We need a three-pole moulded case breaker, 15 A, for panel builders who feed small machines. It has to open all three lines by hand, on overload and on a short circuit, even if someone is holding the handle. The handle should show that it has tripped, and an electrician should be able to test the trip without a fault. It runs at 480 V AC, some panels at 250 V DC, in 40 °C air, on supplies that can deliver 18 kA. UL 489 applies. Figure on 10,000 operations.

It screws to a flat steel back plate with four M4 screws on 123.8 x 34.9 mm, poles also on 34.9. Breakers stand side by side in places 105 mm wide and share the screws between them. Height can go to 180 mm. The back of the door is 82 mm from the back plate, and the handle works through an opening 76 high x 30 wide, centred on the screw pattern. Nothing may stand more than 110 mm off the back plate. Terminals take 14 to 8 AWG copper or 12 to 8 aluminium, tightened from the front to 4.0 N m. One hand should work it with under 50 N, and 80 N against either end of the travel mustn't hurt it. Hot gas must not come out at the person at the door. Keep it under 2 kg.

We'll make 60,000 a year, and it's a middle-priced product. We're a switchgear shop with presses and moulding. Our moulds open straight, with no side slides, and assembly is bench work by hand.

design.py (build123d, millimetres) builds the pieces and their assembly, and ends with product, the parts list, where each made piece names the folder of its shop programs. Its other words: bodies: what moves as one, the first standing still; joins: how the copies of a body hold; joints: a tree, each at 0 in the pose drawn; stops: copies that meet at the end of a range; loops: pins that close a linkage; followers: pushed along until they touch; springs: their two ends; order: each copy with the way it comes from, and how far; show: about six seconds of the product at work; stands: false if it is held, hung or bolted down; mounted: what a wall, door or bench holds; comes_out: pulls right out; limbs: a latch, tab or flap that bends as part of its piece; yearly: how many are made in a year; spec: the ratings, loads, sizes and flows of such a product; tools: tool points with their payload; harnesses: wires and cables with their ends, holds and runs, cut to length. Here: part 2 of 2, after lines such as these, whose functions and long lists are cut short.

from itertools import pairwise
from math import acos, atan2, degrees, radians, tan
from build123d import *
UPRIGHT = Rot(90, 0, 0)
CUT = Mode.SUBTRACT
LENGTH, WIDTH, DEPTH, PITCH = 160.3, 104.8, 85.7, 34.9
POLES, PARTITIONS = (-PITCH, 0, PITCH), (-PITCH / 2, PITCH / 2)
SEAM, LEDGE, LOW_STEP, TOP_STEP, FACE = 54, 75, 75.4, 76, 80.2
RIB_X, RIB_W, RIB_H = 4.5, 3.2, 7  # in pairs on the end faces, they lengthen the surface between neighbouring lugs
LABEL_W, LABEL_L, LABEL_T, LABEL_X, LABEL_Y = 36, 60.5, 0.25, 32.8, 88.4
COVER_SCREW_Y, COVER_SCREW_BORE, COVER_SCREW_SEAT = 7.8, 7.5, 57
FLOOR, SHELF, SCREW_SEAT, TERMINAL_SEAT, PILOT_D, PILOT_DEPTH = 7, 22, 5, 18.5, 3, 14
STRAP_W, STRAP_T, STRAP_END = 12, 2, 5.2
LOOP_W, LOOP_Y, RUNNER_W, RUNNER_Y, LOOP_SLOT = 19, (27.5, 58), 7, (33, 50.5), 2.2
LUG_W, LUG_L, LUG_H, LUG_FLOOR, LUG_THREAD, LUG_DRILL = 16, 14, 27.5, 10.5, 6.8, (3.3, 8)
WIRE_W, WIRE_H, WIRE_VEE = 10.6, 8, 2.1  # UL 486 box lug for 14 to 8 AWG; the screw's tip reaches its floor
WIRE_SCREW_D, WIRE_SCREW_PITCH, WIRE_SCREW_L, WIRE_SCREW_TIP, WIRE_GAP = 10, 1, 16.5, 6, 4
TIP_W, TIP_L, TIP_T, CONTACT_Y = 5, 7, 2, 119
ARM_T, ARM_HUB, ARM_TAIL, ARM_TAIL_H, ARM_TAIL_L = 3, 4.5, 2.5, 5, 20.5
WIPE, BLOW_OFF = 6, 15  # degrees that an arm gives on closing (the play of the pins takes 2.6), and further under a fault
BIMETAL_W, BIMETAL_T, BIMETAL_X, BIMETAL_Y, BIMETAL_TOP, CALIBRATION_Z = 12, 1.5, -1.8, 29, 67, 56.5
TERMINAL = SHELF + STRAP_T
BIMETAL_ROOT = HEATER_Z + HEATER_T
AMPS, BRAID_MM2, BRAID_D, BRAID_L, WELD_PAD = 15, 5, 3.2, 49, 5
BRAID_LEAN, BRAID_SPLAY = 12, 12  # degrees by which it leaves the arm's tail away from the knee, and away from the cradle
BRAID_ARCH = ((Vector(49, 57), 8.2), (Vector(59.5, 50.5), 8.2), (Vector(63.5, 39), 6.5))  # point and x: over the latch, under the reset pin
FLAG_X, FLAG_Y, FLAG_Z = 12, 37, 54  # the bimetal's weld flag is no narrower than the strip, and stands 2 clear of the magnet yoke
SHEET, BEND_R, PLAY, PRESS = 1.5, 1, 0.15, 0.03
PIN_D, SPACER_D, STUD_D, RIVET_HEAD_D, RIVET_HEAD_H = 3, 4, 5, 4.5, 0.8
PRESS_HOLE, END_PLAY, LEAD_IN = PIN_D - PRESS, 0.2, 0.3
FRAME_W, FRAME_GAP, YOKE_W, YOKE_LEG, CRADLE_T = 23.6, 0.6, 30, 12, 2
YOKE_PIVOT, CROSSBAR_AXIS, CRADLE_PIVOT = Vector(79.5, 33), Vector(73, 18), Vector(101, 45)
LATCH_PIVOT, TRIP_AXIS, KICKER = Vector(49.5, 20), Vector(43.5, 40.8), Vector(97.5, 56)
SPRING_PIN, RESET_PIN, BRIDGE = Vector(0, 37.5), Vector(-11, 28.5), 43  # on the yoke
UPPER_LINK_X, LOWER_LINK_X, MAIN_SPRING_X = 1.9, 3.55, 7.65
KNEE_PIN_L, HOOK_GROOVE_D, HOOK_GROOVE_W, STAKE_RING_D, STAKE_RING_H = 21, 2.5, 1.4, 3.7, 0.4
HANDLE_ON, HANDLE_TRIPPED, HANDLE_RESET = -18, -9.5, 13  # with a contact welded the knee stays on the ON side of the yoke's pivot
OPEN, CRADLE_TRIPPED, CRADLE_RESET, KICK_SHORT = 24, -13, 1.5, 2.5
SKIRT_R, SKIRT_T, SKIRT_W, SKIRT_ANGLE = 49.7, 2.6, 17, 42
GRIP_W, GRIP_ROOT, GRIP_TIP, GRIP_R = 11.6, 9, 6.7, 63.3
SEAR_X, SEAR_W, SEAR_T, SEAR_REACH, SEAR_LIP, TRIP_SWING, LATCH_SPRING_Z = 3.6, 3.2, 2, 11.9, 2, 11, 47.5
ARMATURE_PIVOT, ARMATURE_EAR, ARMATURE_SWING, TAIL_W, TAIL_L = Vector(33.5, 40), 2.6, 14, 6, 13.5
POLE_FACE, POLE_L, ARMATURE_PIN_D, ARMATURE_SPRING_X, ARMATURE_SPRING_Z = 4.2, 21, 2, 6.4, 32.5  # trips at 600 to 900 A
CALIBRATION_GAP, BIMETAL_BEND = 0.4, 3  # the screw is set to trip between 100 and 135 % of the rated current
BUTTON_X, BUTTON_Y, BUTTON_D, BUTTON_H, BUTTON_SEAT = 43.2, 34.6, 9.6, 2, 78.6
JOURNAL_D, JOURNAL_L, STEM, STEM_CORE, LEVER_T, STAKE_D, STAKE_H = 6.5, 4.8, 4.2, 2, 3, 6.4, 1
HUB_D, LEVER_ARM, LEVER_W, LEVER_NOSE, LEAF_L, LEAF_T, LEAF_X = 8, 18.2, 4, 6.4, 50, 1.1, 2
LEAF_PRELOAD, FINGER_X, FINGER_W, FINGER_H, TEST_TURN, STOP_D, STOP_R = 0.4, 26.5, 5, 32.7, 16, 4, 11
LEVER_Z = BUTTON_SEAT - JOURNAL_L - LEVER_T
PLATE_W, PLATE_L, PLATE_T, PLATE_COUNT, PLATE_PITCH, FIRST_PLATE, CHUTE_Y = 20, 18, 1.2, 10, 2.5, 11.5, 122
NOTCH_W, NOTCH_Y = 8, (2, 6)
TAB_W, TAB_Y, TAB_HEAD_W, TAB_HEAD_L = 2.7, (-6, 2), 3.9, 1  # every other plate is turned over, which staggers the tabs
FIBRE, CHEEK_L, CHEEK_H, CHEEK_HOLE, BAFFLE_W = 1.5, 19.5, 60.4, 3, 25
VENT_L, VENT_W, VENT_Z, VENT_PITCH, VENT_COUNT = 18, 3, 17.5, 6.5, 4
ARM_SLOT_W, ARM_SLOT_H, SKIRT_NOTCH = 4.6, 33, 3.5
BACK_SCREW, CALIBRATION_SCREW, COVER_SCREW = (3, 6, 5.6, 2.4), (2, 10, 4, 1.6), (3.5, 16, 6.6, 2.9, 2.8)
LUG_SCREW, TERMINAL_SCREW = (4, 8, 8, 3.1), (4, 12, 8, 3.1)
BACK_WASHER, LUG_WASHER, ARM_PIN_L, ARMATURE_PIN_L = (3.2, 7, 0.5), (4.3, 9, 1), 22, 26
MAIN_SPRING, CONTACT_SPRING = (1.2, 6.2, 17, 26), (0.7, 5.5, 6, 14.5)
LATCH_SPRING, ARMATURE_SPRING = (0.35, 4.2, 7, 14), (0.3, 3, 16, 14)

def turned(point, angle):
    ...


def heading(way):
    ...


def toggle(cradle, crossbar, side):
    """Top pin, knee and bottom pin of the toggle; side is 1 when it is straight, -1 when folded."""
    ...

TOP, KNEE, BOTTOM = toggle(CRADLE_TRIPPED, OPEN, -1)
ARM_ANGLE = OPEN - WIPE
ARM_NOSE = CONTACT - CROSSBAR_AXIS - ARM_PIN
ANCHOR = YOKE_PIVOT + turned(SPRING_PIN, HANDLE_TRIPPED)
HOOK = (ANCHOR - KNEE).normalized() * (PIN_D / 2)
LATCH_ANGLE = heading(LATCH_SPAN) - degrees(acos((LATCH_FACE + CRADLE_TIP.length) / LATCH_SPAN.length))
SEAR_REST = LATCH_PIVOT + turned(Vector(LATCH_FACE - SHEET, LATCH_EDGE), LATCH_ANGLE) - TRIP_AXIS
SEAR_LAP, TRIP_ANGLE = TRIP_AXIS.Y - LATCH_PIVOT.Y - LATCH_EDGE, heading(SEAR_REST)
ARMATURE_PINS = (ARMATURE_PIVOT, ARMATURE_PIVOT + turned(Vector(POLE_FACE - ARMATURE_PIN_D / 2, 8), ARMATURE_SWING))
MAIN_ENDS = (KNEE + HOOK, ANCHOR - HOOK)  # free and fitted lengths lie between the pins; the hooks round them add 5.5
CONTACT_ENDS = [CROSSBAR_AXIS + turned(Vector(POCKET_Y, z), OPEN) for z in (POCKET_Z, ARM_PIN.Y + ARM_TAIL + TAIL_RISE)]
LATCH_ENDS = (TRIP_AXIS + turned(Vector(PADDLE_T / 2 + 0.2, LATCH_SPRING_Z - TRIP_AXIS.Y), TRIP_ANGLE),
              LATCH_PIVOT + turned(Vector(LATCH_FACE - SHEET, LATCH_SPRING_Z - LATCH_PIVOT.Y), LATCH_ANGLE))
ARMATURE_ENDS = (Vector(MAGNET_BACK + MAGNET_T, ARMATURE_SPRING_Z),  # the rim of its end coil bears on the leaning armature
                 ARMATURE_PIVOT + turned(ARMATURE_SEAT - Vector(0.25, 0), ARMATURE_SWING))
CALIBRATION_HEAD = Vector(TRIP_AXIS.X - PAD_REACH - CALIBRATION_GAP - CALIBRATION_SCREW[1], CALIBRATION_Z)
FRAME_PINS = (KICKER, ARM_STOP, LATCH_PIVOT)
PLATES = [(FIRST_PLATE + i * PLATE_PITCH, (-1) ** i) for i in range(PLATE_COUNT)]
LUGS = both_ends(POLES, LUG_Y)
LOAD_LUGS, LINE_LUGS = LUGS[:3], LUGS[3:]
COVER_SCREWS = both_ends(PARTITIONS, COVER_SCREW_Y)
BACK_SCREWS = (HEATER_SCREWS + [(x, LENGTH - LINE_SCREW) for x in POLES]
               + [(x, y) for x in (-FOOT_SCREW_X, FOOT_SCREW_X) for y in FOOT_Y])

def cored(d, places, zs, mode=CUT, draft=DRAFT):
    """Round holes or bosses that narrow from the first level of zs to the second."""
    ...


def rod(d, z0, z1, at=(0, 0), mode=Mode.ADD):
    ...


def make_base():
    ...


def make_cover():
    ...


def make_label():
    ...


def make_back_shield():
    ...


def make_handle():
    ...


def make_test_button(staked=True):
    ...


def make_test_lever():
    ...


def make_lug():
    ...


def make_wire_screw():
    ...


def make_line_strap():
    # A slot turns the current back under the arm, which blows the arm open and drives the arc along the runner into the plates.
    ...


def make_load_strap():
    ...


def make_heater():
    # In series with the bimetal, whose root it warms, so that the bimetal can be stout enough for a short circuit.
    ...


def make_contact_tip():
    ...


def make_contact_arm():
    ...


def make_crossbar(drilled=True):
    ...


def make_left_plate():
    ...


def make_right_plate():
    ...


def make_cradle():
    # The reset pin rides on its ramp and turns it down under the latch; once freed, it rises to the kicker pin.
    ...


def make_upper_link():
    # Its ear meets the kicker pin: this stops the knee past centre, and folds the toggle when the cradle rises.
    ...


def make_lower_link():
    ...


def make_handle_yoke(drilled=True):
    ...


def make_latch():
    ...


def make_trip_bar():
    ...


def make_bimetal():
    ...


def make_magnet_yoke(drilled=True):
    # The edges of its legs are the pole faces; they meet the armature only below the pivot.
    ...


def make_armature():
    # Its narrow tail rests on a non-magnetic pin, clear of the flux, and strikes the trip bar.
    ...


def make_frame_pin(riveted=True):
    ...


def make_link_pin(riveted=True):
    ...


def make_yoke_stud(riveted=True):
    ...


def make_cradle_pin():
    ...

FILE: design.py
def hook_pin(length):
    with BuildPart() as pin:
        Cylinder(PIN_D / 2, length)
        chamfer(pin.edges().filter_by(GeomType.CIRCLE), LEAD_IN)
        with Locations((0, 0, -MAIN_SPRING_X), (0, 0, MAIN_SPRING_X)):  # grooves for the hooks of the main springs
            Cylinder(PIN_D, HOOK_GROOVE_W, mode=CUT)
            Cylinder(HOOK_GROOVE_D / 2, HOOK_GROOVE_W)
    return pin.part


def make_knee_pin(staked=True):
    # The upper links turn on its shoulder, and the lower links are staked against it.
    with BuildPart() as pin:
        add(hook_pin(KNEE_PIN_L))
        Cylinder(SPACER_D / 2, 2 * LOWER_LINK_X - SHEET)
        if staked:
            with Locations([(0, 0, way * (LOWER_LINK_X + (SHEET + STAKE_RING_H) / 2)) for way in (-1, 1)]):
                Cylinder(STAKE_RING_D / 2, STAKE_RING_H)
    return pin.part


def make_anchor_pin():
    return hook_pin(YOKE_W)


def make_arc_plate(staked=True):
    head_w = TAB_HEAD_W if staked else TAB_W
    head_l = TAB_HEAD_L * TAB_HEAD_W / head_w
    with BuildPart() as plate:
        with BuildSketch() as blank:
            Rectangle(PLATE_W, PLATE_L)
            Polygon((-NOTCH_W / 2, -PLATE_L), (NOTCH_W / 2, -PLATE_L), (NOTCH_W / 2, NOTCH_Y[0]), (0, NOTCH_Y[1]), (-NOTCH_W / 2, NOTCH_Y[0]),
                    align=None, mode=CUT)
            fillet(blank.vertices(), 1)
            for x, length, width in ((PLATE_W / 2, FIBRE, TAB_W), (PLATE_W / 2 + FIBRE, head_l, head_w)):
                with Locations([(side * (x + length / 2), side * y) for side in (-1, 1) for y in TAB_Y]):
                    Rectangle(length, width)
        extrude(amount=PLATE_T / 2, both=True)
    return plate.part


def make_chute_cheek():
    with BuildPart() as cheek:
        with BuildSketch(Plane.YZ):
            with Locations((0, FLOOR + CHEEK_H / 2)):
                RectangleRounded(CHEEK_L, CHEEK_H, 1)
            with Locations([(way * y, z) for z, way in PLATES for y in TAB_Y]):
                Circle(CHEEK_HOLE / 2, mode=CUT)
        extrude(amount=FIBRE / 2, both=True)
    return cheek.part


def chute_end():
    """The outline of a fibre wall that stands astride the line strap."""
    RectangleRounded(BAFFLE_W, CHEEK_H, 1, align=(Align.CENTER, Align.MIN))
    RectangleRounded(LOOP_W + 0.6, 2 * STRAP_T + 1, 0.5, mode=CUT)


def make_vent_baffle():
    with BuildPart() as baffle:
        with BuildSketch(Plane.XZ):
            chute_end()
            with Locations((0, VENT_Z)), GridLocations(0, VENT_PITCH, 1, VENT_COUNT):
                SlotOverall(VENT_L, VENT_W, mode=CUT)
        extrude(amount=FIBRE / 2, both=True)
    return baffle.part


def make_arc_barrier():
    # It shuts the arc room off from the mechanism and from the line strap's screw.
    with BuildPart() as barrier:
        with BuildSketch(Plane.XZ):
            chute_end()
            RectangleRounded(ARM_SLOT_W, 2 * ARM_SLOT_H, 1, mode=CUT)
            with Locations((0, CHEEK_H)):
                RectangleRounded(SKIRT_W + 2, 2 * SKIRT_NOTCH, 1, mode=CUT)
        extrude(amount=FIBRE / 2, both=True)
    return barrier.part


def coil(spring, ends):
    with BuildPart() as tube:
        with BuildSketch():
            Circle(spring[1] / 2)
            Circle(spring[1] / 2 - spring[0], mode=CUT)
        extrude(amount=(ends[1] - ends[0]).length)
    return tube.part


def make_main_spring():
    return coil(MAIN_SPRING, MAIN_ENDS)


def make_contact_spring():
    return coil(CONTACT_SPRING, CONTACT_ENDS)


def make_latch_spring():
    return coil(LATCH_SPRING, LATCH_ENDS)


def make_armature_spring():
    return coil(ARMATURE_SPRING, ARMATURE_ENDS)


def pan_screw(d, length, head_d, head_h, point=0):
    with BuildPart() as screw:
        rod(head_d, 0, head_h)
        fillet(screw.edges().sort_by(Axis.Z)[-1], head_h / 2)
        rod(d, point - length, 0)
        if point:
            cored(d, [(0, 0)], (point - length, -length), Mode.ADD, 26)
        with Locations((0, 0, head_h)):
            for angle in (0, 90):
                Box(head_d / 2, d / 5, head_h, rotation=(0, 0, angle), mode=CUT)
    return screw.part


def washer(bore, d, thickness):
    # Wave and conical washers lie pressed flat, as plain rings
    with BuildPart() as ring:
        rod(d, 0, thickness)
        rod(bore, 0, thickness, mode=CUT)
    return ring.part


def dowel(d, length):
    with BuildPart() as pin:
        rod(d, 0, length)
        chamfer(pin.edges().filter_by(GeomType.CIRCLE), d / 10)
    return pin.part


def place(x=0, y=0, z=0):
    return UPRIGHT * Pos(x, y + RIB_H, z)  # the ribs of the load end reach down to 0


def pivot(point, angle=0, x=0):
    return place(x, point.X, point.Y) * Rot(angle, 0, 0)


def across(point, x=0, way=1):
    return pivot(point, 0, x) * Rot(0, 90 * way, 0)


def between(ends, x=0):
    return pivot(ends[0], heading(ends[1] - ends[0]) - 90, x)


if __name__ == "__main__":
    SIDES, PLATE_X = (-1, 1), (FRAME_W + SHEET) / 2
    label, lug, wire_screw, tip, arm = make_label(), make_lug(), make_wire_screw(), make_contact_tip(), make_contact_arm()
    line_strap, load_strap, bimetal, magnet, armature = make_line_strap(), make_load_strap(), make_bimetal(), make_magnet_yoke(), make_armature()
    heater, arc_plate, cheek, baffle, barrier = make_heater(), make_arc_plate(), make_chute_cheek(), make_vent_baffle(), make_arc_barrier()
    back_screw, lug_screw, terminal_screw = pan_screw(*BACK_SCREW), pan_screw(*LUG_SCREW), pan_screw(*TERMINAL_SCREW)
    cover_screw, calibration_screw = pan_screw(*COVER_SCREW), pan_screw(*CALIBRATION_SCREW)
    assembly = Compound(children=[
        place() * make_base(),  # Base-1
        place() * make_cover(),  # Cover-1
        *[place(side * LABEL_X, LABEL_Y, FACE - LABEL_T) * label for side in SIDES],  # Label
        place() * make_back_shield(),  # Back shield-1
        *[place(x, y, COVER_SCREW_SEAT) * cover_screw for x, y in COVER_SCREWS],  # Cover screw
        *[place(x, y, SCREW_SEAT - BACK_WASHER[2]) * washer(*BACK_WASHER) for x, y in BACK_SCREWS],  # Back washer
        *[place(x, y, SCREW_SEAT - BACK_WASHER[2]) * Rot(180, 0, 0) * back_screw for x, y in BACK_SCREWS],  # Back screw, thread lock
        place(BUTTON_X, BUTTON_Y, BUTTON_SEAT) * make_test_button(),  # Test button-1
        place(BUTTON_X, BUTTON_Y, LEVER_Z) * make_test_lever(),  # Test lever-1
        *[place(x, y, TERMINAL) * lug for x, y in LUGS],  # Lug
        *[place(x, y, TERMINAL + LUG_FLOOR + WIRE_GAP) * Rot(0, 0, -30) * wire_screw for x, y in LUGS],  # Wire screw
        *[place(x, y, TERMINAL_SEAT - LUG_WASHER[2]) * washer(*LUG_WASHER) for x, y in LOAD_LUGS],  # Lug washer
        *[place(x, y, SHELF - LUG_WASHER[2]) * washer(*LUG_WASHER) for x, y in LINE_LUGS],  # Lug washer
        *[place(x, y, TERMINAL_SEAT - LUG_WASHER[2]) * Rot(180, 0, 0) * terminal_screw for x, y in LOAD_LUGS],  # Terminal screw
        *[place(x, y, SHELF - LUG_WASHER[2]) * Rot(180, 0, 0) * lug_screw for x, y in LINE_LUGS],  # Lug screw
        *[place(x, LENGTH) * Rot(0, 0, 180) * line_strap for x in POLES],  # Line strap
        *[place(x) * load_strap for x in POLES],  # Load strap
        *[place(x + BIMETAL_X) * heater for x in POLES],  # Heater
        *[place(x, CONTACT_Y, FLOOR + STRAP_T) * tip for x in POLES],  # Contact tip
        *[pivot(BOTTOM + turned(ARM_NOSE, ARM_ANGLE), ARM_ANGLE, x) * tip for x in POLES],  # Contact tip
        *[pivot(BOTTOM, ARM_ANGLE, x) * arm for x in POLES],  # Contact arm
        *[across(BOTTOM, x - ARM_PIN_L / 2) * dowel(PIN_D, ARM_PIN_L) for x in POLES],  # Arm pin
        *[between(CONTACT_ENDS, x) * make_contact_spring() for x in POLES],  # Contact spring
        pivot(CROSSBAR_AXIS, OPEN) * make_crossbar(),  # Crossbar-1
        place(-PLATE_X) * make_left_plate(),  # Left plate-1
        place(PLATE_X) * make_right_plate(),  # Right plate-1
        *[across(pin) * make_frame_pin() for pin in FRAME_PINS],  # Frame pin
        *[across(YOKE_PIVOT, side * (FRAME_W / 2 + SHEET), side) * make_yoke_stud() for side in SIDES],  # Yoke stud
        pivot(CRADLE_PIVOT, CRADLE_TRIPPED) * make_cradle(),  # Cradle-1
        across(CRADLE_PIVOT) * make_cradle_pin(),  # Cradle pin-1
        *[pivot(TOP, heading(KNEE - TOP) + 90, side * UPPER_LINK_X) * make_upper_link() for side in SIDES],  # Upper link
        *[pivot(KNEE, heading(BOTTOM - KNEE) + 90, side * LOWER_LINK_X) * make_lower_link() for side in SIDES],  # Lower link
        across(TOP) * make_link_pin(),  # Link pin-1
        across(KNEE) * make_knee_pin(),  # Knee pin-1
        pivot(YOKE_PIVOT, HANDLE_TRIPPED) * make_handle_yoke(),  # Handle yoke-1
        pivot(YOKE_PIVOT, HANDLE_TRIPPED) * make_handle(),  # Handle-1
        across(ANCHOR) * make_anchor_pin(),  # Anchor pin-1
        across(YOKE_PIVOT + turned(RESET_PIN, HANDLE_TRIPPED), -YOKE_W / 2) * dowel(PIN_D, YOKE_W),  # Reset pin-1
        *[between(MAIN_ENDS, side * MAIN_SPRING_X) * make_main_spring() for side in SIDES],  # Main spring
        pivot(LATCH_PIVOT, LATCH_ANGLE) * make_latch(),  # Latch-1
        between(LATCH_ENDS) * make_latch_spring(),  # Latch spring-1
        pivot(TRIP_AXIS, TRIP_ANGLE) * make_trip_bar(),  # Trip bar-1
        *[place(x + BIMETAL_X) * bimetal for x in POLES],  # Bimetal
        *[pivot(CALIBRATION_HEAD, 90, x + BIMETAL_X) * calibration_screw for x in POLES],  # Calibration screw
        *[place(x) * magnet for x in POLES],  # Magnet yoke
        *[pivot(ARMATURE_PIVOT, ARMATURE_SWING, x) * armature for x in POLES],  # Armature
        *[across(pin, x - ARMATURE_PIN_L / 2) * dowel(ARMATURE_PIN_D, ARMATURE_PIN_L) for pin in ARMATURE_PINS for x in POLES],  # Armature pin
        *[between(ARMATURE_ENDS, x + ARMATURE_SPRING_X) * make_armature_spring() for x in POLES],  # Armature spring
        *[place(x, CHUTE_Y, z) * Rot(0, 90 - 90 * way, 0) * arc_plate for x in POLES for z, way in PLATES],  # Arc plate
        *[place(x + side * (PLATE_W + FIBRE) / 2, CHUTE_Y) * Rot(0, 0, 90 - 90 * side) * cheek for x in POLES for side in SIDES],  # Chute cheek
        *[place(x, CHUTE_Y + (CHEEK_L + FIBRE) / 2 + 0.1, FLOOR) * baffle for x in POLES],  # Vent baffle
        *[place(x, CHUTE_Y - (CHEEK_L + FIBRE) / 2 - 0.1, FLOOR) * barrier for x in POLES],  # Arc barrier
    ])


RIGHT, LEFT, FRONT, BACK, UP, DOWN = [1, 0, 0], [-1, 0, 0], [0, -1, 0], [0, 1, 0], [0, 0, 1], [0, 0, -1]
NUMBERED = list(enumerate(POLES, 1))
ON, RESET, LATCHED = HANDLE_ON - HANDLE_TRIPPED, HANDLE_RESET - HANDLE_TRIPPED, -CRADLE_TRIPPED
CLAMPED = -360 * WIRE_GAP / WIRE_SCREW_PITCH
UNSCREWED = 360 * (LUG_H - LUG_FLOOR - WIRE_GAP + 1) / WIRE_SCREW_PITCH


def link_turn(cradle, crossbar, side):
    """How far the upper links have turned on the cradle since the tripped position."""
    top, knee, _ = toggle(cradle, crossbar, side)
    return heading(knee - top) - cradle - heading(KNEE - TOP) + CRADLE_TRIPPED


FOLDED, STRAIGHT = link_turn(0, OPEN, -1), link_turn(0, 0, 1)


def toward(way, x=0):
    return [x, -way.Y, way.X]


def spot(point, x=0):
    return toward(point + Vector(RIB_H, 0), x)


def copies(name, count, first=1):
    return [f"{name}-{n}" for n in range(first, first + count)]


def made(material, finish, *names, **more):
    return {name: {"folder": name.lower().replace(" ", "_"), "material": material, "finish": finish, **more} for name in names}


def hinge(name, on, point, x=0, **more):
    return {"name": name, "type": "hinge", "on": on, "moves": name, "at": spot(point, x), "axis": RIGHT, **more}


def sprung(copy, first, second, ends, x=0):
    return {"copy": copy, "from": [first, spot(ends[0], x)], "to": [second, spot(ends[1], x)]}


def put(names, way=None, travel=40):
    return {"put": [names] if isinstance(names, str) else names, **({"from": way, "travel": travel} if way else {})}


def braid(n, x):
    """One pole's flexible link: a free arch from the inside of the bimetal's flag to the side of the arm's tail.

    Both ends move, and a clip between them would load the bimetal. The wires in the lugs are the installer's.
    """
    flag = spot(Vector(FLAG_Y, FLAG_Z + WELD_PAD / 2), x + BIMETAL_X + FLAG_X - (BIMETAL_T + BRAID_D) / 2)
    tail = spot(BOTTOM + turned(Vector(WELD_PAD / 2 - ARM_TAIL_L, ARM_TAIL + ARM_TAIL_H), ARM_ANGLE), x + (ARM_T + BRAID_D) / 2)
    rise = toward(turned(Vector(0, 1), ARM_ANGLE + BRAID_LEAN), tan(radians(BRAID_SPLAY)))
    return {"name": f"Braid {n}", "after": "Latch spring-1",
            "ends": {"bimetal": {"on": f"Bimetal-{n}", "by": "weld", "at": flag, "out": UP},
                     "arm": {"on": f"Contact arm-{n}", "by": "weld", "at": tail, "out": rise, "after": f"Contact tip-{n + 3}"}},
            "runs": [["bimetal", BRAID_L, *[spot(point, x + aside) for point, aside in BRAID_ARCH], "arm"]],
            "wires": [[f"T{n}", "arm.1", "bimetal.1", f"{BRAID_MM2} mm2 flex braid in white glass sleeve", AMPS]]}


def pole_groups(n):
    plates = copies("Arc plate", PLATE_COUNT, PLATE_COUNT * (n - 1) + 1)
    return [
        {"group": f"line {n}", "steps": [put(f"Line strap-{n}"), put(f"Contact tip-{n}", FRONT), put(f"Lug-{n + 3}", FRONT),
                                         put(f"Lug washer-{n + 3}", BACK), put(f"Lug screw-{n}", BACK)]},
        {"group": f"load {n}", "steps": [put(f"Load strap-{n}"), put(f"Heater-{n}", BACK), put(f"Magnet yoke-{n}", FRONT), put(f"Bimetal-{n}", FRONT, 60),
                                         put(f"Armature pin-{n + 3}", RIGHT), put(f"Armature spring-{n}", UP), put(f"Armature-{n}", UP),
                                         put(f"Armature pin-{n}", RIGHT), put(f"Calibration screw-{n}", DOWN)]},
        {"group": f"arm {n}", "steps": [put(f"Contact arm-{n}"), put(f"Contact tip-{n + 3}", BACK)]},
        {"group": f"chute {n}", "steps": [put(f"Chute cheek-{2 * n - 1}"), put(plates, RIGHT), put(f"Chute cheek-{2 * n}", RIGHT)]},
    ]


HOLDER_WAY = toward(turned(Vector(0, 1), OPEN))
HANDLE_WAY = toward(turned(Vector(0, 1), HANDLE_TRIPPED))
HOOKED_IN = {"turn": {"at": spot(TRIP_AXIS + SEAR_REST), "axis": RIGHT, "angle": -33}, "path": [toward(Vector(-4.5, 3.2)), toward(Vector(0, 50))]}

product = {
    "name": "Three-pole moulded case circuit breaker, 15 A",
    "yearly": 60000,
    "pieces": {
        **made("BMC", "#434544 plastic", "Base", "Cover"),
        **made("BMC", "#bfc1c0 plastic", "Handle"),
        **made("BMC", "#5a4638 plastic", "Crossbar", "Trip bar"),
        **made("PC V0", "#d8262e plastic", "Test button", set=True),
        **made("PC V0", "#d8262e plastic", "Test lever", flexible=True),  # only its spring arm bends
        **made("polyester film", "#cbccc6 plastic", "Label"),
        **made("PC V0", "#3a3a3a plastic", "Back shield"),
        **made("vulcanised fibre", "#7d7468 plastic", "Chute cheek", "Vent baffle", "Arc barrier"),
        **made("aluminium 6061-T6", "tin", "Lug", threads=[
            {"male": False, "d": WIRE_SCREW_D, "pitch": WIRE_SCREW_PITCH, "from": [0, 0, LUG_H], "to": [0, 0, LUG_FLOOR + WIRE_H]}]),
        **made("cold-heading steel C10C", "zinc steel", "Wire screw", threads=[
            {"male": True, "d": WIRE_SCREW_D, "pitch": WIRE_SCREW_PITCH, "from": [0, 0, 0], "to": [0, 0, WIRE_SCREW_L]}]),
        **made("copper ETP", "silver", "Line strap", "Load strap"),
        **made("copper ETP", "copper", "Contact arm"),
        **made("silver contact AgSnO2", "silver", "Contact tip"),
        **made("bimetal strip steel", "stainless steel", "Bimetal"),
        **made("nichrome", "stainless steel", "Heater"),
        **made("steel DC01", "zinc steel", "Left plate", "Right plate", "Lower link", "Handle yoke", "Armature"),
        **made("steel DC01", "blackened steel", "Latch", "Upper link"),
        **made("steel DC01", "nickel", "Magnet yoke"),
        **made("steel DC01", "nickel", "Arc plate", set=True),
        **made("case-hardening steel 16MnCr5", "blackened steel", "Cradle"),
        **made("cold-heading steel C10C", "zinc steel", "Yoke stud", set=True),
        **made("bolt steel 23MnB4", "zinc steel", "Frame pin", "Link pin", "Knee pin", set=True),
        **made("bolt steel 23MnB4", "zinc steel", "Cradle pin"),
        **made("bolt steel 23MnB4", "blackened steel", "Anchor pin"),
        **made("spring steel", "steel", "Main spring", "Contact spring", "Latch spring", "Armature spring"),
        "Cover screw": {"bought": "TAPPING 3.5x16", "finish": "blackened steel"},
        "Back screw, thread lock": {"bought": "ISO7045 M3x6"},
        "Back washer": {"bought": "DIN137 M3"},
        "Lug screw": {"bought": "ISO7045 M4x8"},
        "Terminal screw": {"bought": "ISO7045 M4x12"},
        "Lug washer": {"bought": "conical spring washer M4, DIN 6796, 4.3 x 9 x 1", "material": "spring steel", "finish": "zinc steel", "grams": 0.4},
        "Calibration screw": {"bought": "ISO7045 M2x10"},
        "Arm pin": {"bought": "hardened dowel pin 3 m6 x 22, steel, ISO 8734",  # slides in; the side plates or the channel's walls keep it there
                    "material": "hardened steel, 60 HRC", "finish": "ground steel", "grams": 1.2},
        "Reset pin": {"bought": "ISO2338 3x30"},
        "Armature pin": {"bought": "ISO2338 2x26", "material": "stainless steel 304", "finish": "stainless steel"},  # non-magnetic
    },
    "bodies": {
        "case": ["Base-1"],
        "handle": ["Handle yoke-1", "Handle-1", "Anchor pin-1", "Reset pin-1"],
        "cradle": ["Cradle-1", "Cradle pin-1"],
        "upper links": [*copies("Upper link", 2), "Link pin-1"],
        "lower links": [*copies("Lower link", 2), "Knee pin-1"],
        "crossbar": ["Crossbar-1"],
        "latch": ["Latch-1"],
        "trip bar": ["Trip bar-1"],
        "test button": ["Test button-1", "Test lever-1"],
        **{f"arm {n}": [f"Contact arm-{n}", f"Contact tip-{n + 3}", f"Arm pin-{n}"] for n, _ in NUMBERED},
        **{f"armature {n}": [f"Armature-{n}"] for n, _ in NUMBERED},
        **{f"bimetal {n}": [f"Bimetal-{n}", f"Calibration screw-{n}"] for n, _ in NUMBERED},
        **{f"wire screw {n}": [f"Wire screw-{n}"] for n in range(1, 7)},
    },
    "joins": [
        *[[label, "Cover-1", "glue"] for label in copies("Label", 2)],
        ["Back shield-1", "Base-1", "glue"],
        ["Cover-1", "Base-1", "glue"],  # epoxy in the seam beside the lugs and across the ribs
        ["Test button-1", "Test lever-1", "stake"],
        *[[pin, plate, "stake"] for pin in copies("Frame pin", 3) for plate in ("Left plate-1", "Right plate-1")],
        ["Yoke stud-1", "Left plate-1", "stake"], ["Yoke stud-2", "Right plate-1", "stake"],
        ["Cradle pin-1", "Cradle-1", "press"],
        *[["Link pin-1", link, "stake"] for link in copies("Upper link", 2)],
        *[["Knee pin-1", link, "stake"] for link in copies("Lower link", 2)],
        ["Anchor pin-1", "Handle yoke-1", "press"], ["Reset pin-1", "Handle yoke-1", "press"],
        *[join for n, _ in NUMBERED for join in (  # solder: silver brazed; weld: projection welded, after the brazing
            [f"Contact tip-{n}", f"Line strap-{n}", "solder"], [f"Contact tip-{n + 3}", f"Contact arm-{n}", "solder"],
            [f"Heater-{n}", f"Load strap-{n}", "solder"], [f"Magnet yoke-{n}", f"Load strap-{n}", "solder"],
            [f"Bimetal-{n}", f"Heater-{n}", "weld"],
            [f"Calibration screw-{n}", f"Bimetal-{n}", "glue"],  # sealed with lacquer once it is set
            [f"Armature pin-{n}", f"Magnet yoke-{n}", "press"], [f"Armature pin-{n + 3}", f"Magnet yoke-{n}", "press"])],
        *[[f"Arc plate-{i + 1}", f"Chute cheek-{2 * (i // PLATE_COUNT) + side}", "stake"] for i in range(3 * PLATE_COUNT) for side in (1, 2)],
    ],
    "joints": [
        # Pivots and latch faces are greased. The reset pin drives the cradle and the main springs throw the toggle;
        # "after" gives the position in which each can run through its range
        hinge("handle", "case", YOKE_PIVOT, range=[ON, RESET], after={"cradle": LATCHED + CRADLE_RESET, "upper links": FOLDED}),
        hinge("cradle", "case", CRADLE_PIVOT, range=[0, LATCHED + CRADLE_RESET], after={"test button": TEST_TURN}),
        hinge("upper links", "cradle", TOP, range=[FOLDED, STRAIGHT], after={"cradle": LATCHED, "handle": ON}),
        hinge("lower links", "upper links", KNEE),
        hinge("crossbar", "case", CROSSBAR_AXIS),
        hinge("latch", "case", LATCH_PIVOT, range=[-LATCH_ANGLE - 2, 0]),
        hinge("trip bar", "case", TRIP_AXIS, range=[-TRIP_SWING - TRIP_ANGLE, -TRIP_ANGLE]),
        *[hinge(f"arm {n}", "crossbar", BOTTOM, x, range=[0, WIPE + BLOW_OFF]) for n, x in NUMBERED],
        *[hinge(f"armature {n}", "case", ARMATURE_PIVOT, x, range=[-ARMATURE_SWING, 0]) for n, x in NUMBERED],
        # Heat curves each bimetal over its free length
        *[hinge(f"bimetal {n}", "case", Vector(BIMETAL_Y, BIMETAL_ROOT), x, range=[-BIMETAL_BEND, 0], flexes=f"Bimetal-{n}", holds_by="load")
          for n, x in NUMBERED],
        hinge("test button", "case", Vector(BUTTON_Y, BUTTON_SEAT), BUTTON_X, axis=BACK, range=[0, TEST_TURN]),
        *[{"name": f"wire screw {n}", "type": "screw", "on": "case", "moves": f"wire screw {n}", "at": spot(Vector(y, TERMINAL + LUG_H), x),
           "axis": FRONT, "pitch": WIRE_SCREW_PITCH, "range": [CLAMPED, UNSCREWED], "comes_out": True} for n, (x, y) in enumerate(LUGS, 1)],
    ],
    "loops": [{"between": ["lower links", "arm 2"], "at": spot(BOTTOM), "axis": RIGHT}],
    "stops": [
        {"joint": "handle", "at": ON, "between": ["Anchor pin-1", "Left plate-1"]},
        {"joint": "handle", "at": RESET, "between": ["Reset pin-1", "Left plate-1"]},
        {"joint": "cradle", "at": 0, "between": ["Cradle-1", "Frame pin-1"]},
        {"joint": "upper links", "at": FOLDED, "between": ["Contact arm-2", "Frame pin-2"]},  # with the cradle latched
        {"joint": "upper links", "at": STRAIGHT, "between": ["Upper link-1", "Frame pin-1"]},
        *[{"joint": f"armature {n}", "at": at, "between": [f"Armature-{n}", stop]}
          for n, _ in NUMBERED for at, stop in ((-ARMATURE_SWING, f"Magnet yoke-{n}"), (0, f"Armature pin-{n + 3}"))],
        *[{"joint": "test button", "at": at, "between": ["Test lever-1", "Cover-1"]} for at in (0, TEST_TURN)],
    ],
    "followers": [
        {"joint": "latch", "between": ["Latch-1", "Cradle-1"], "toward": -1},  # once loaded, it leans 0.4 back onto the sears
        {"joint": "trip bar", "between": ["Trip bar-1", "Latch-1", "Test lever-1", *copies("Armature", 3), *copies("Calibration screw", 3)], "toward": 1},
        {"joint": "spring arm", "between": ["spring arm", "Cover-1"], "toward": 1},
        *[{"joint": f"arm {n}", "between": [f"Contact tip-{n + 3}", f"Contact tip-{n}"], "toward": -1} for n, _ in NUMBERED],
    ],
    "limbs": [
        {"name": "spring arm", "of": "Test lever-1", "box": [[0, HUB_D / 2 + 0.5, -1], [HUB_D, LEAF_L + 1, LEVER_T + 1]],
         "at": spot(Vector(BUTTON_Y + HUB_D / 2 + 0.5, LEVER_Z + LEVER_T / 2), BUTTON_X + LEAF_X), "axis": BACK, "range": [-TEST_TURN - 3, 0]},
    ],
    "springs": [
        *[sprung(f"Main spring-{n}", "lower links", "handle", MAIN_ENDS, side * MAIN_SPRING_X) for n, side in ((1, -1), (2, 1))],
        *[sprung(f"Contact spring-{n}", "crossbar", f"arm {n}", CONTACT_ENDS, x) for n, x in NUMBERED],
        *[sprung(f"Armature spring-{n}", "case", f"armature {n}", ARMATURE_ENDS, x + ARMATURE_SPRING_X) for n, x in NUMBERED],
        sprung("Latch spring-1", "trip bar", "latch", LATCH_ENDS),
    ],
    "harnesses": [braid(n, x) for n, x in NUMBERED],
    "order": [
        # Each braid is welded to its arm at the start, and to its bimetal once the trip bar, which it crosses, is in;
        # the calibration screws are set and sealed before the cover goes on
        *[group for n, _ in NUMBERED for group in pole_groups(n)],
        {"group": "toggle", "steps": [put("Cradle-1"), put("Cradle pin-1", RIGHT), put("Link pin-1", RIGHT), put("Upper link-1", LEFT),
                                      put("Upper link-2", RIGHT), put("Knee pin-1", RIGHT), put("Lower link-1", LEFT), put("Lower link-2", RIGHT)]},
        {"group": "left plate", "steps": [put("Left plate-1"), put("Yoke stud-1", LEFT)]},
        {"group": "right plate", "steps": [put("Right plate-1"), put("Yoke stud-2", RIGHT)]},
        {"group": "yoke", "steps": [put("Handle yoke-1"), put(["Anchor pin-1", "Reset pin-1"], RIGHT)]},
        {"group": "mechanism", "steps": [
            put("Crossbar-1"), put(copies("Contact spring", 3), HOLDER_WAY), put("@arm 2", HOLDER_WAY),
            put("@toggle", HOLDER_WAY, 60), put("Arm pin-2", RIGHT, 60),  # straight through the outer holder, which is still empty
            put("@arm 1", HOLDER_WAY), put("@arm 3", HOLDER_WAY),
            {"put": ["@left plate"], "path": [[-11, 0, 0], [0, -80, 0]]}, put(copies("Frame pin", 3), RIGHT, 70),
            {"put": ["Latch-1"], "path": [[70, 0, 0]]},
            {"put": ["@right plate"], "path": [[11, 0, 0], [0, -80, 0]]}, put("Arm pin-1", LEFT), put("Arm pin-3", RIGHT),
            put(copies("Main spring", 2), toward(HOOK.normalized()), 60), put("@yoke", HANDLE_WAY, 60)]},  # then the springs are hooked on
        {"group": "cover", "steps": [put("Cover-1"), put("Test button-1", FRONT), put("Test lever-1", BACK, 70)]},
        put("Base-1"),
        *[put(f"@{end} {n}", FRONT, 70) for end in ("line", "load") for n, _ in NUMBERED],
        put("@mechanism", FRONT, 80), put(copies("Back washer", 10), BACK), put(copies("Back screw, thread lock", 10), BACK),
        put(copies("Lug", 3), FRONT), put(copies("Lug washer", 3), BACK), put(copies("Terminal screw", 3), BACK), put(copies("Wire screw", 6), FRONT),
        {"put": ["Trip bar-1"], **HOOKED_IN}, put("Latch spring-1", FRONT),  # sears first, then down into its bearings
        *[put(f"@chute {n}", FRONT, 80) for n, _ in NUMBERED], put(copies("Vent baffle", 3) + copies("Arc barrier", 3), FRONT, 80),
        put("Handle-1", HANDLE_WAY), put("@cover", FRONT, 80), put(copies("Cover screw", 4), FRONT, 60),
        put("Back shield-1", BACK), put(copies("Label", 2), FRONT),
    ],
    "show": [
        {"move": {"handle": RESET / 2, "cradle": (LATCHED + CRADLE_RESET) / 2 + 0.4, "upper links": link_turn(CRADLE_TRIPPED / 2, OPEN, -1)}, "seconds": 0.6, "steady": True},
        {"move": {"handle": RESET, "cradle": LATCHED + CRADLE_RESET, "upper links": FOLDED}, "seconds": 0.6, "steady": True},
        {"move": {"handle": RESET - 3, "cradle": LATCHED, "upper links": FOLDED}, "seconds": 0.5},
        {"move": {"handle": ON + 5}, "seconds": 1},
        {"move": {"handle": ON, "cradle": LATCHED, "upper links": STRAIGHT}, "seconds": 0.4},
        {"move": {"test button": TEST_TURN}, "seconds": 1.5},
        {"move": {"handle": 0, "cradle": 0, "upper links": 0}, "seconds": 0.5},
        {"move": {"test button": 0}, "seconds": 1},
    ],
    "stands": False,
    "mounted": ["Base-1"],
    "spec": {
        "volts": 480, "amps": AMPS, "hz": 60, "ka": 18, "bil_kv": 6, "watts_lost": 5, "cooling": "AN", "ip": 10, "grams": 1700,
        "size": [WIDTH, YOKE_PIVOT.Y + GRIP_R, LENGTH + 2 * RIB_H],
        "hot": dict.fromkeys(copies("Heater", 3), 100),  # just before an overload trips it, at 40 C
        "mates": [["Base-1", "holes 123.8 x 34.9"], ["Lug-1", "box terminal 14 to 8 AWG"], ["Lug-4", "box terminal 14 to 8 AWG"]],
        "swap": {"pull": FRONT, "grip": "Cover-1", "release": "four panel screws and six wire screws", "live": False, "tools": True},
        "loads": [{"joint": "handle", "newtons": 80}, {"joint": "test button", "newton_metres": 0.3},
                  {"joint": "wire screw 1", "newton_metres": 4}, {"on": "Lug-1", "newtons": 400, "way": DOWN},
                  {"on": "Lug-1", "newtons": 100, "way": FRONT}],
    },
}
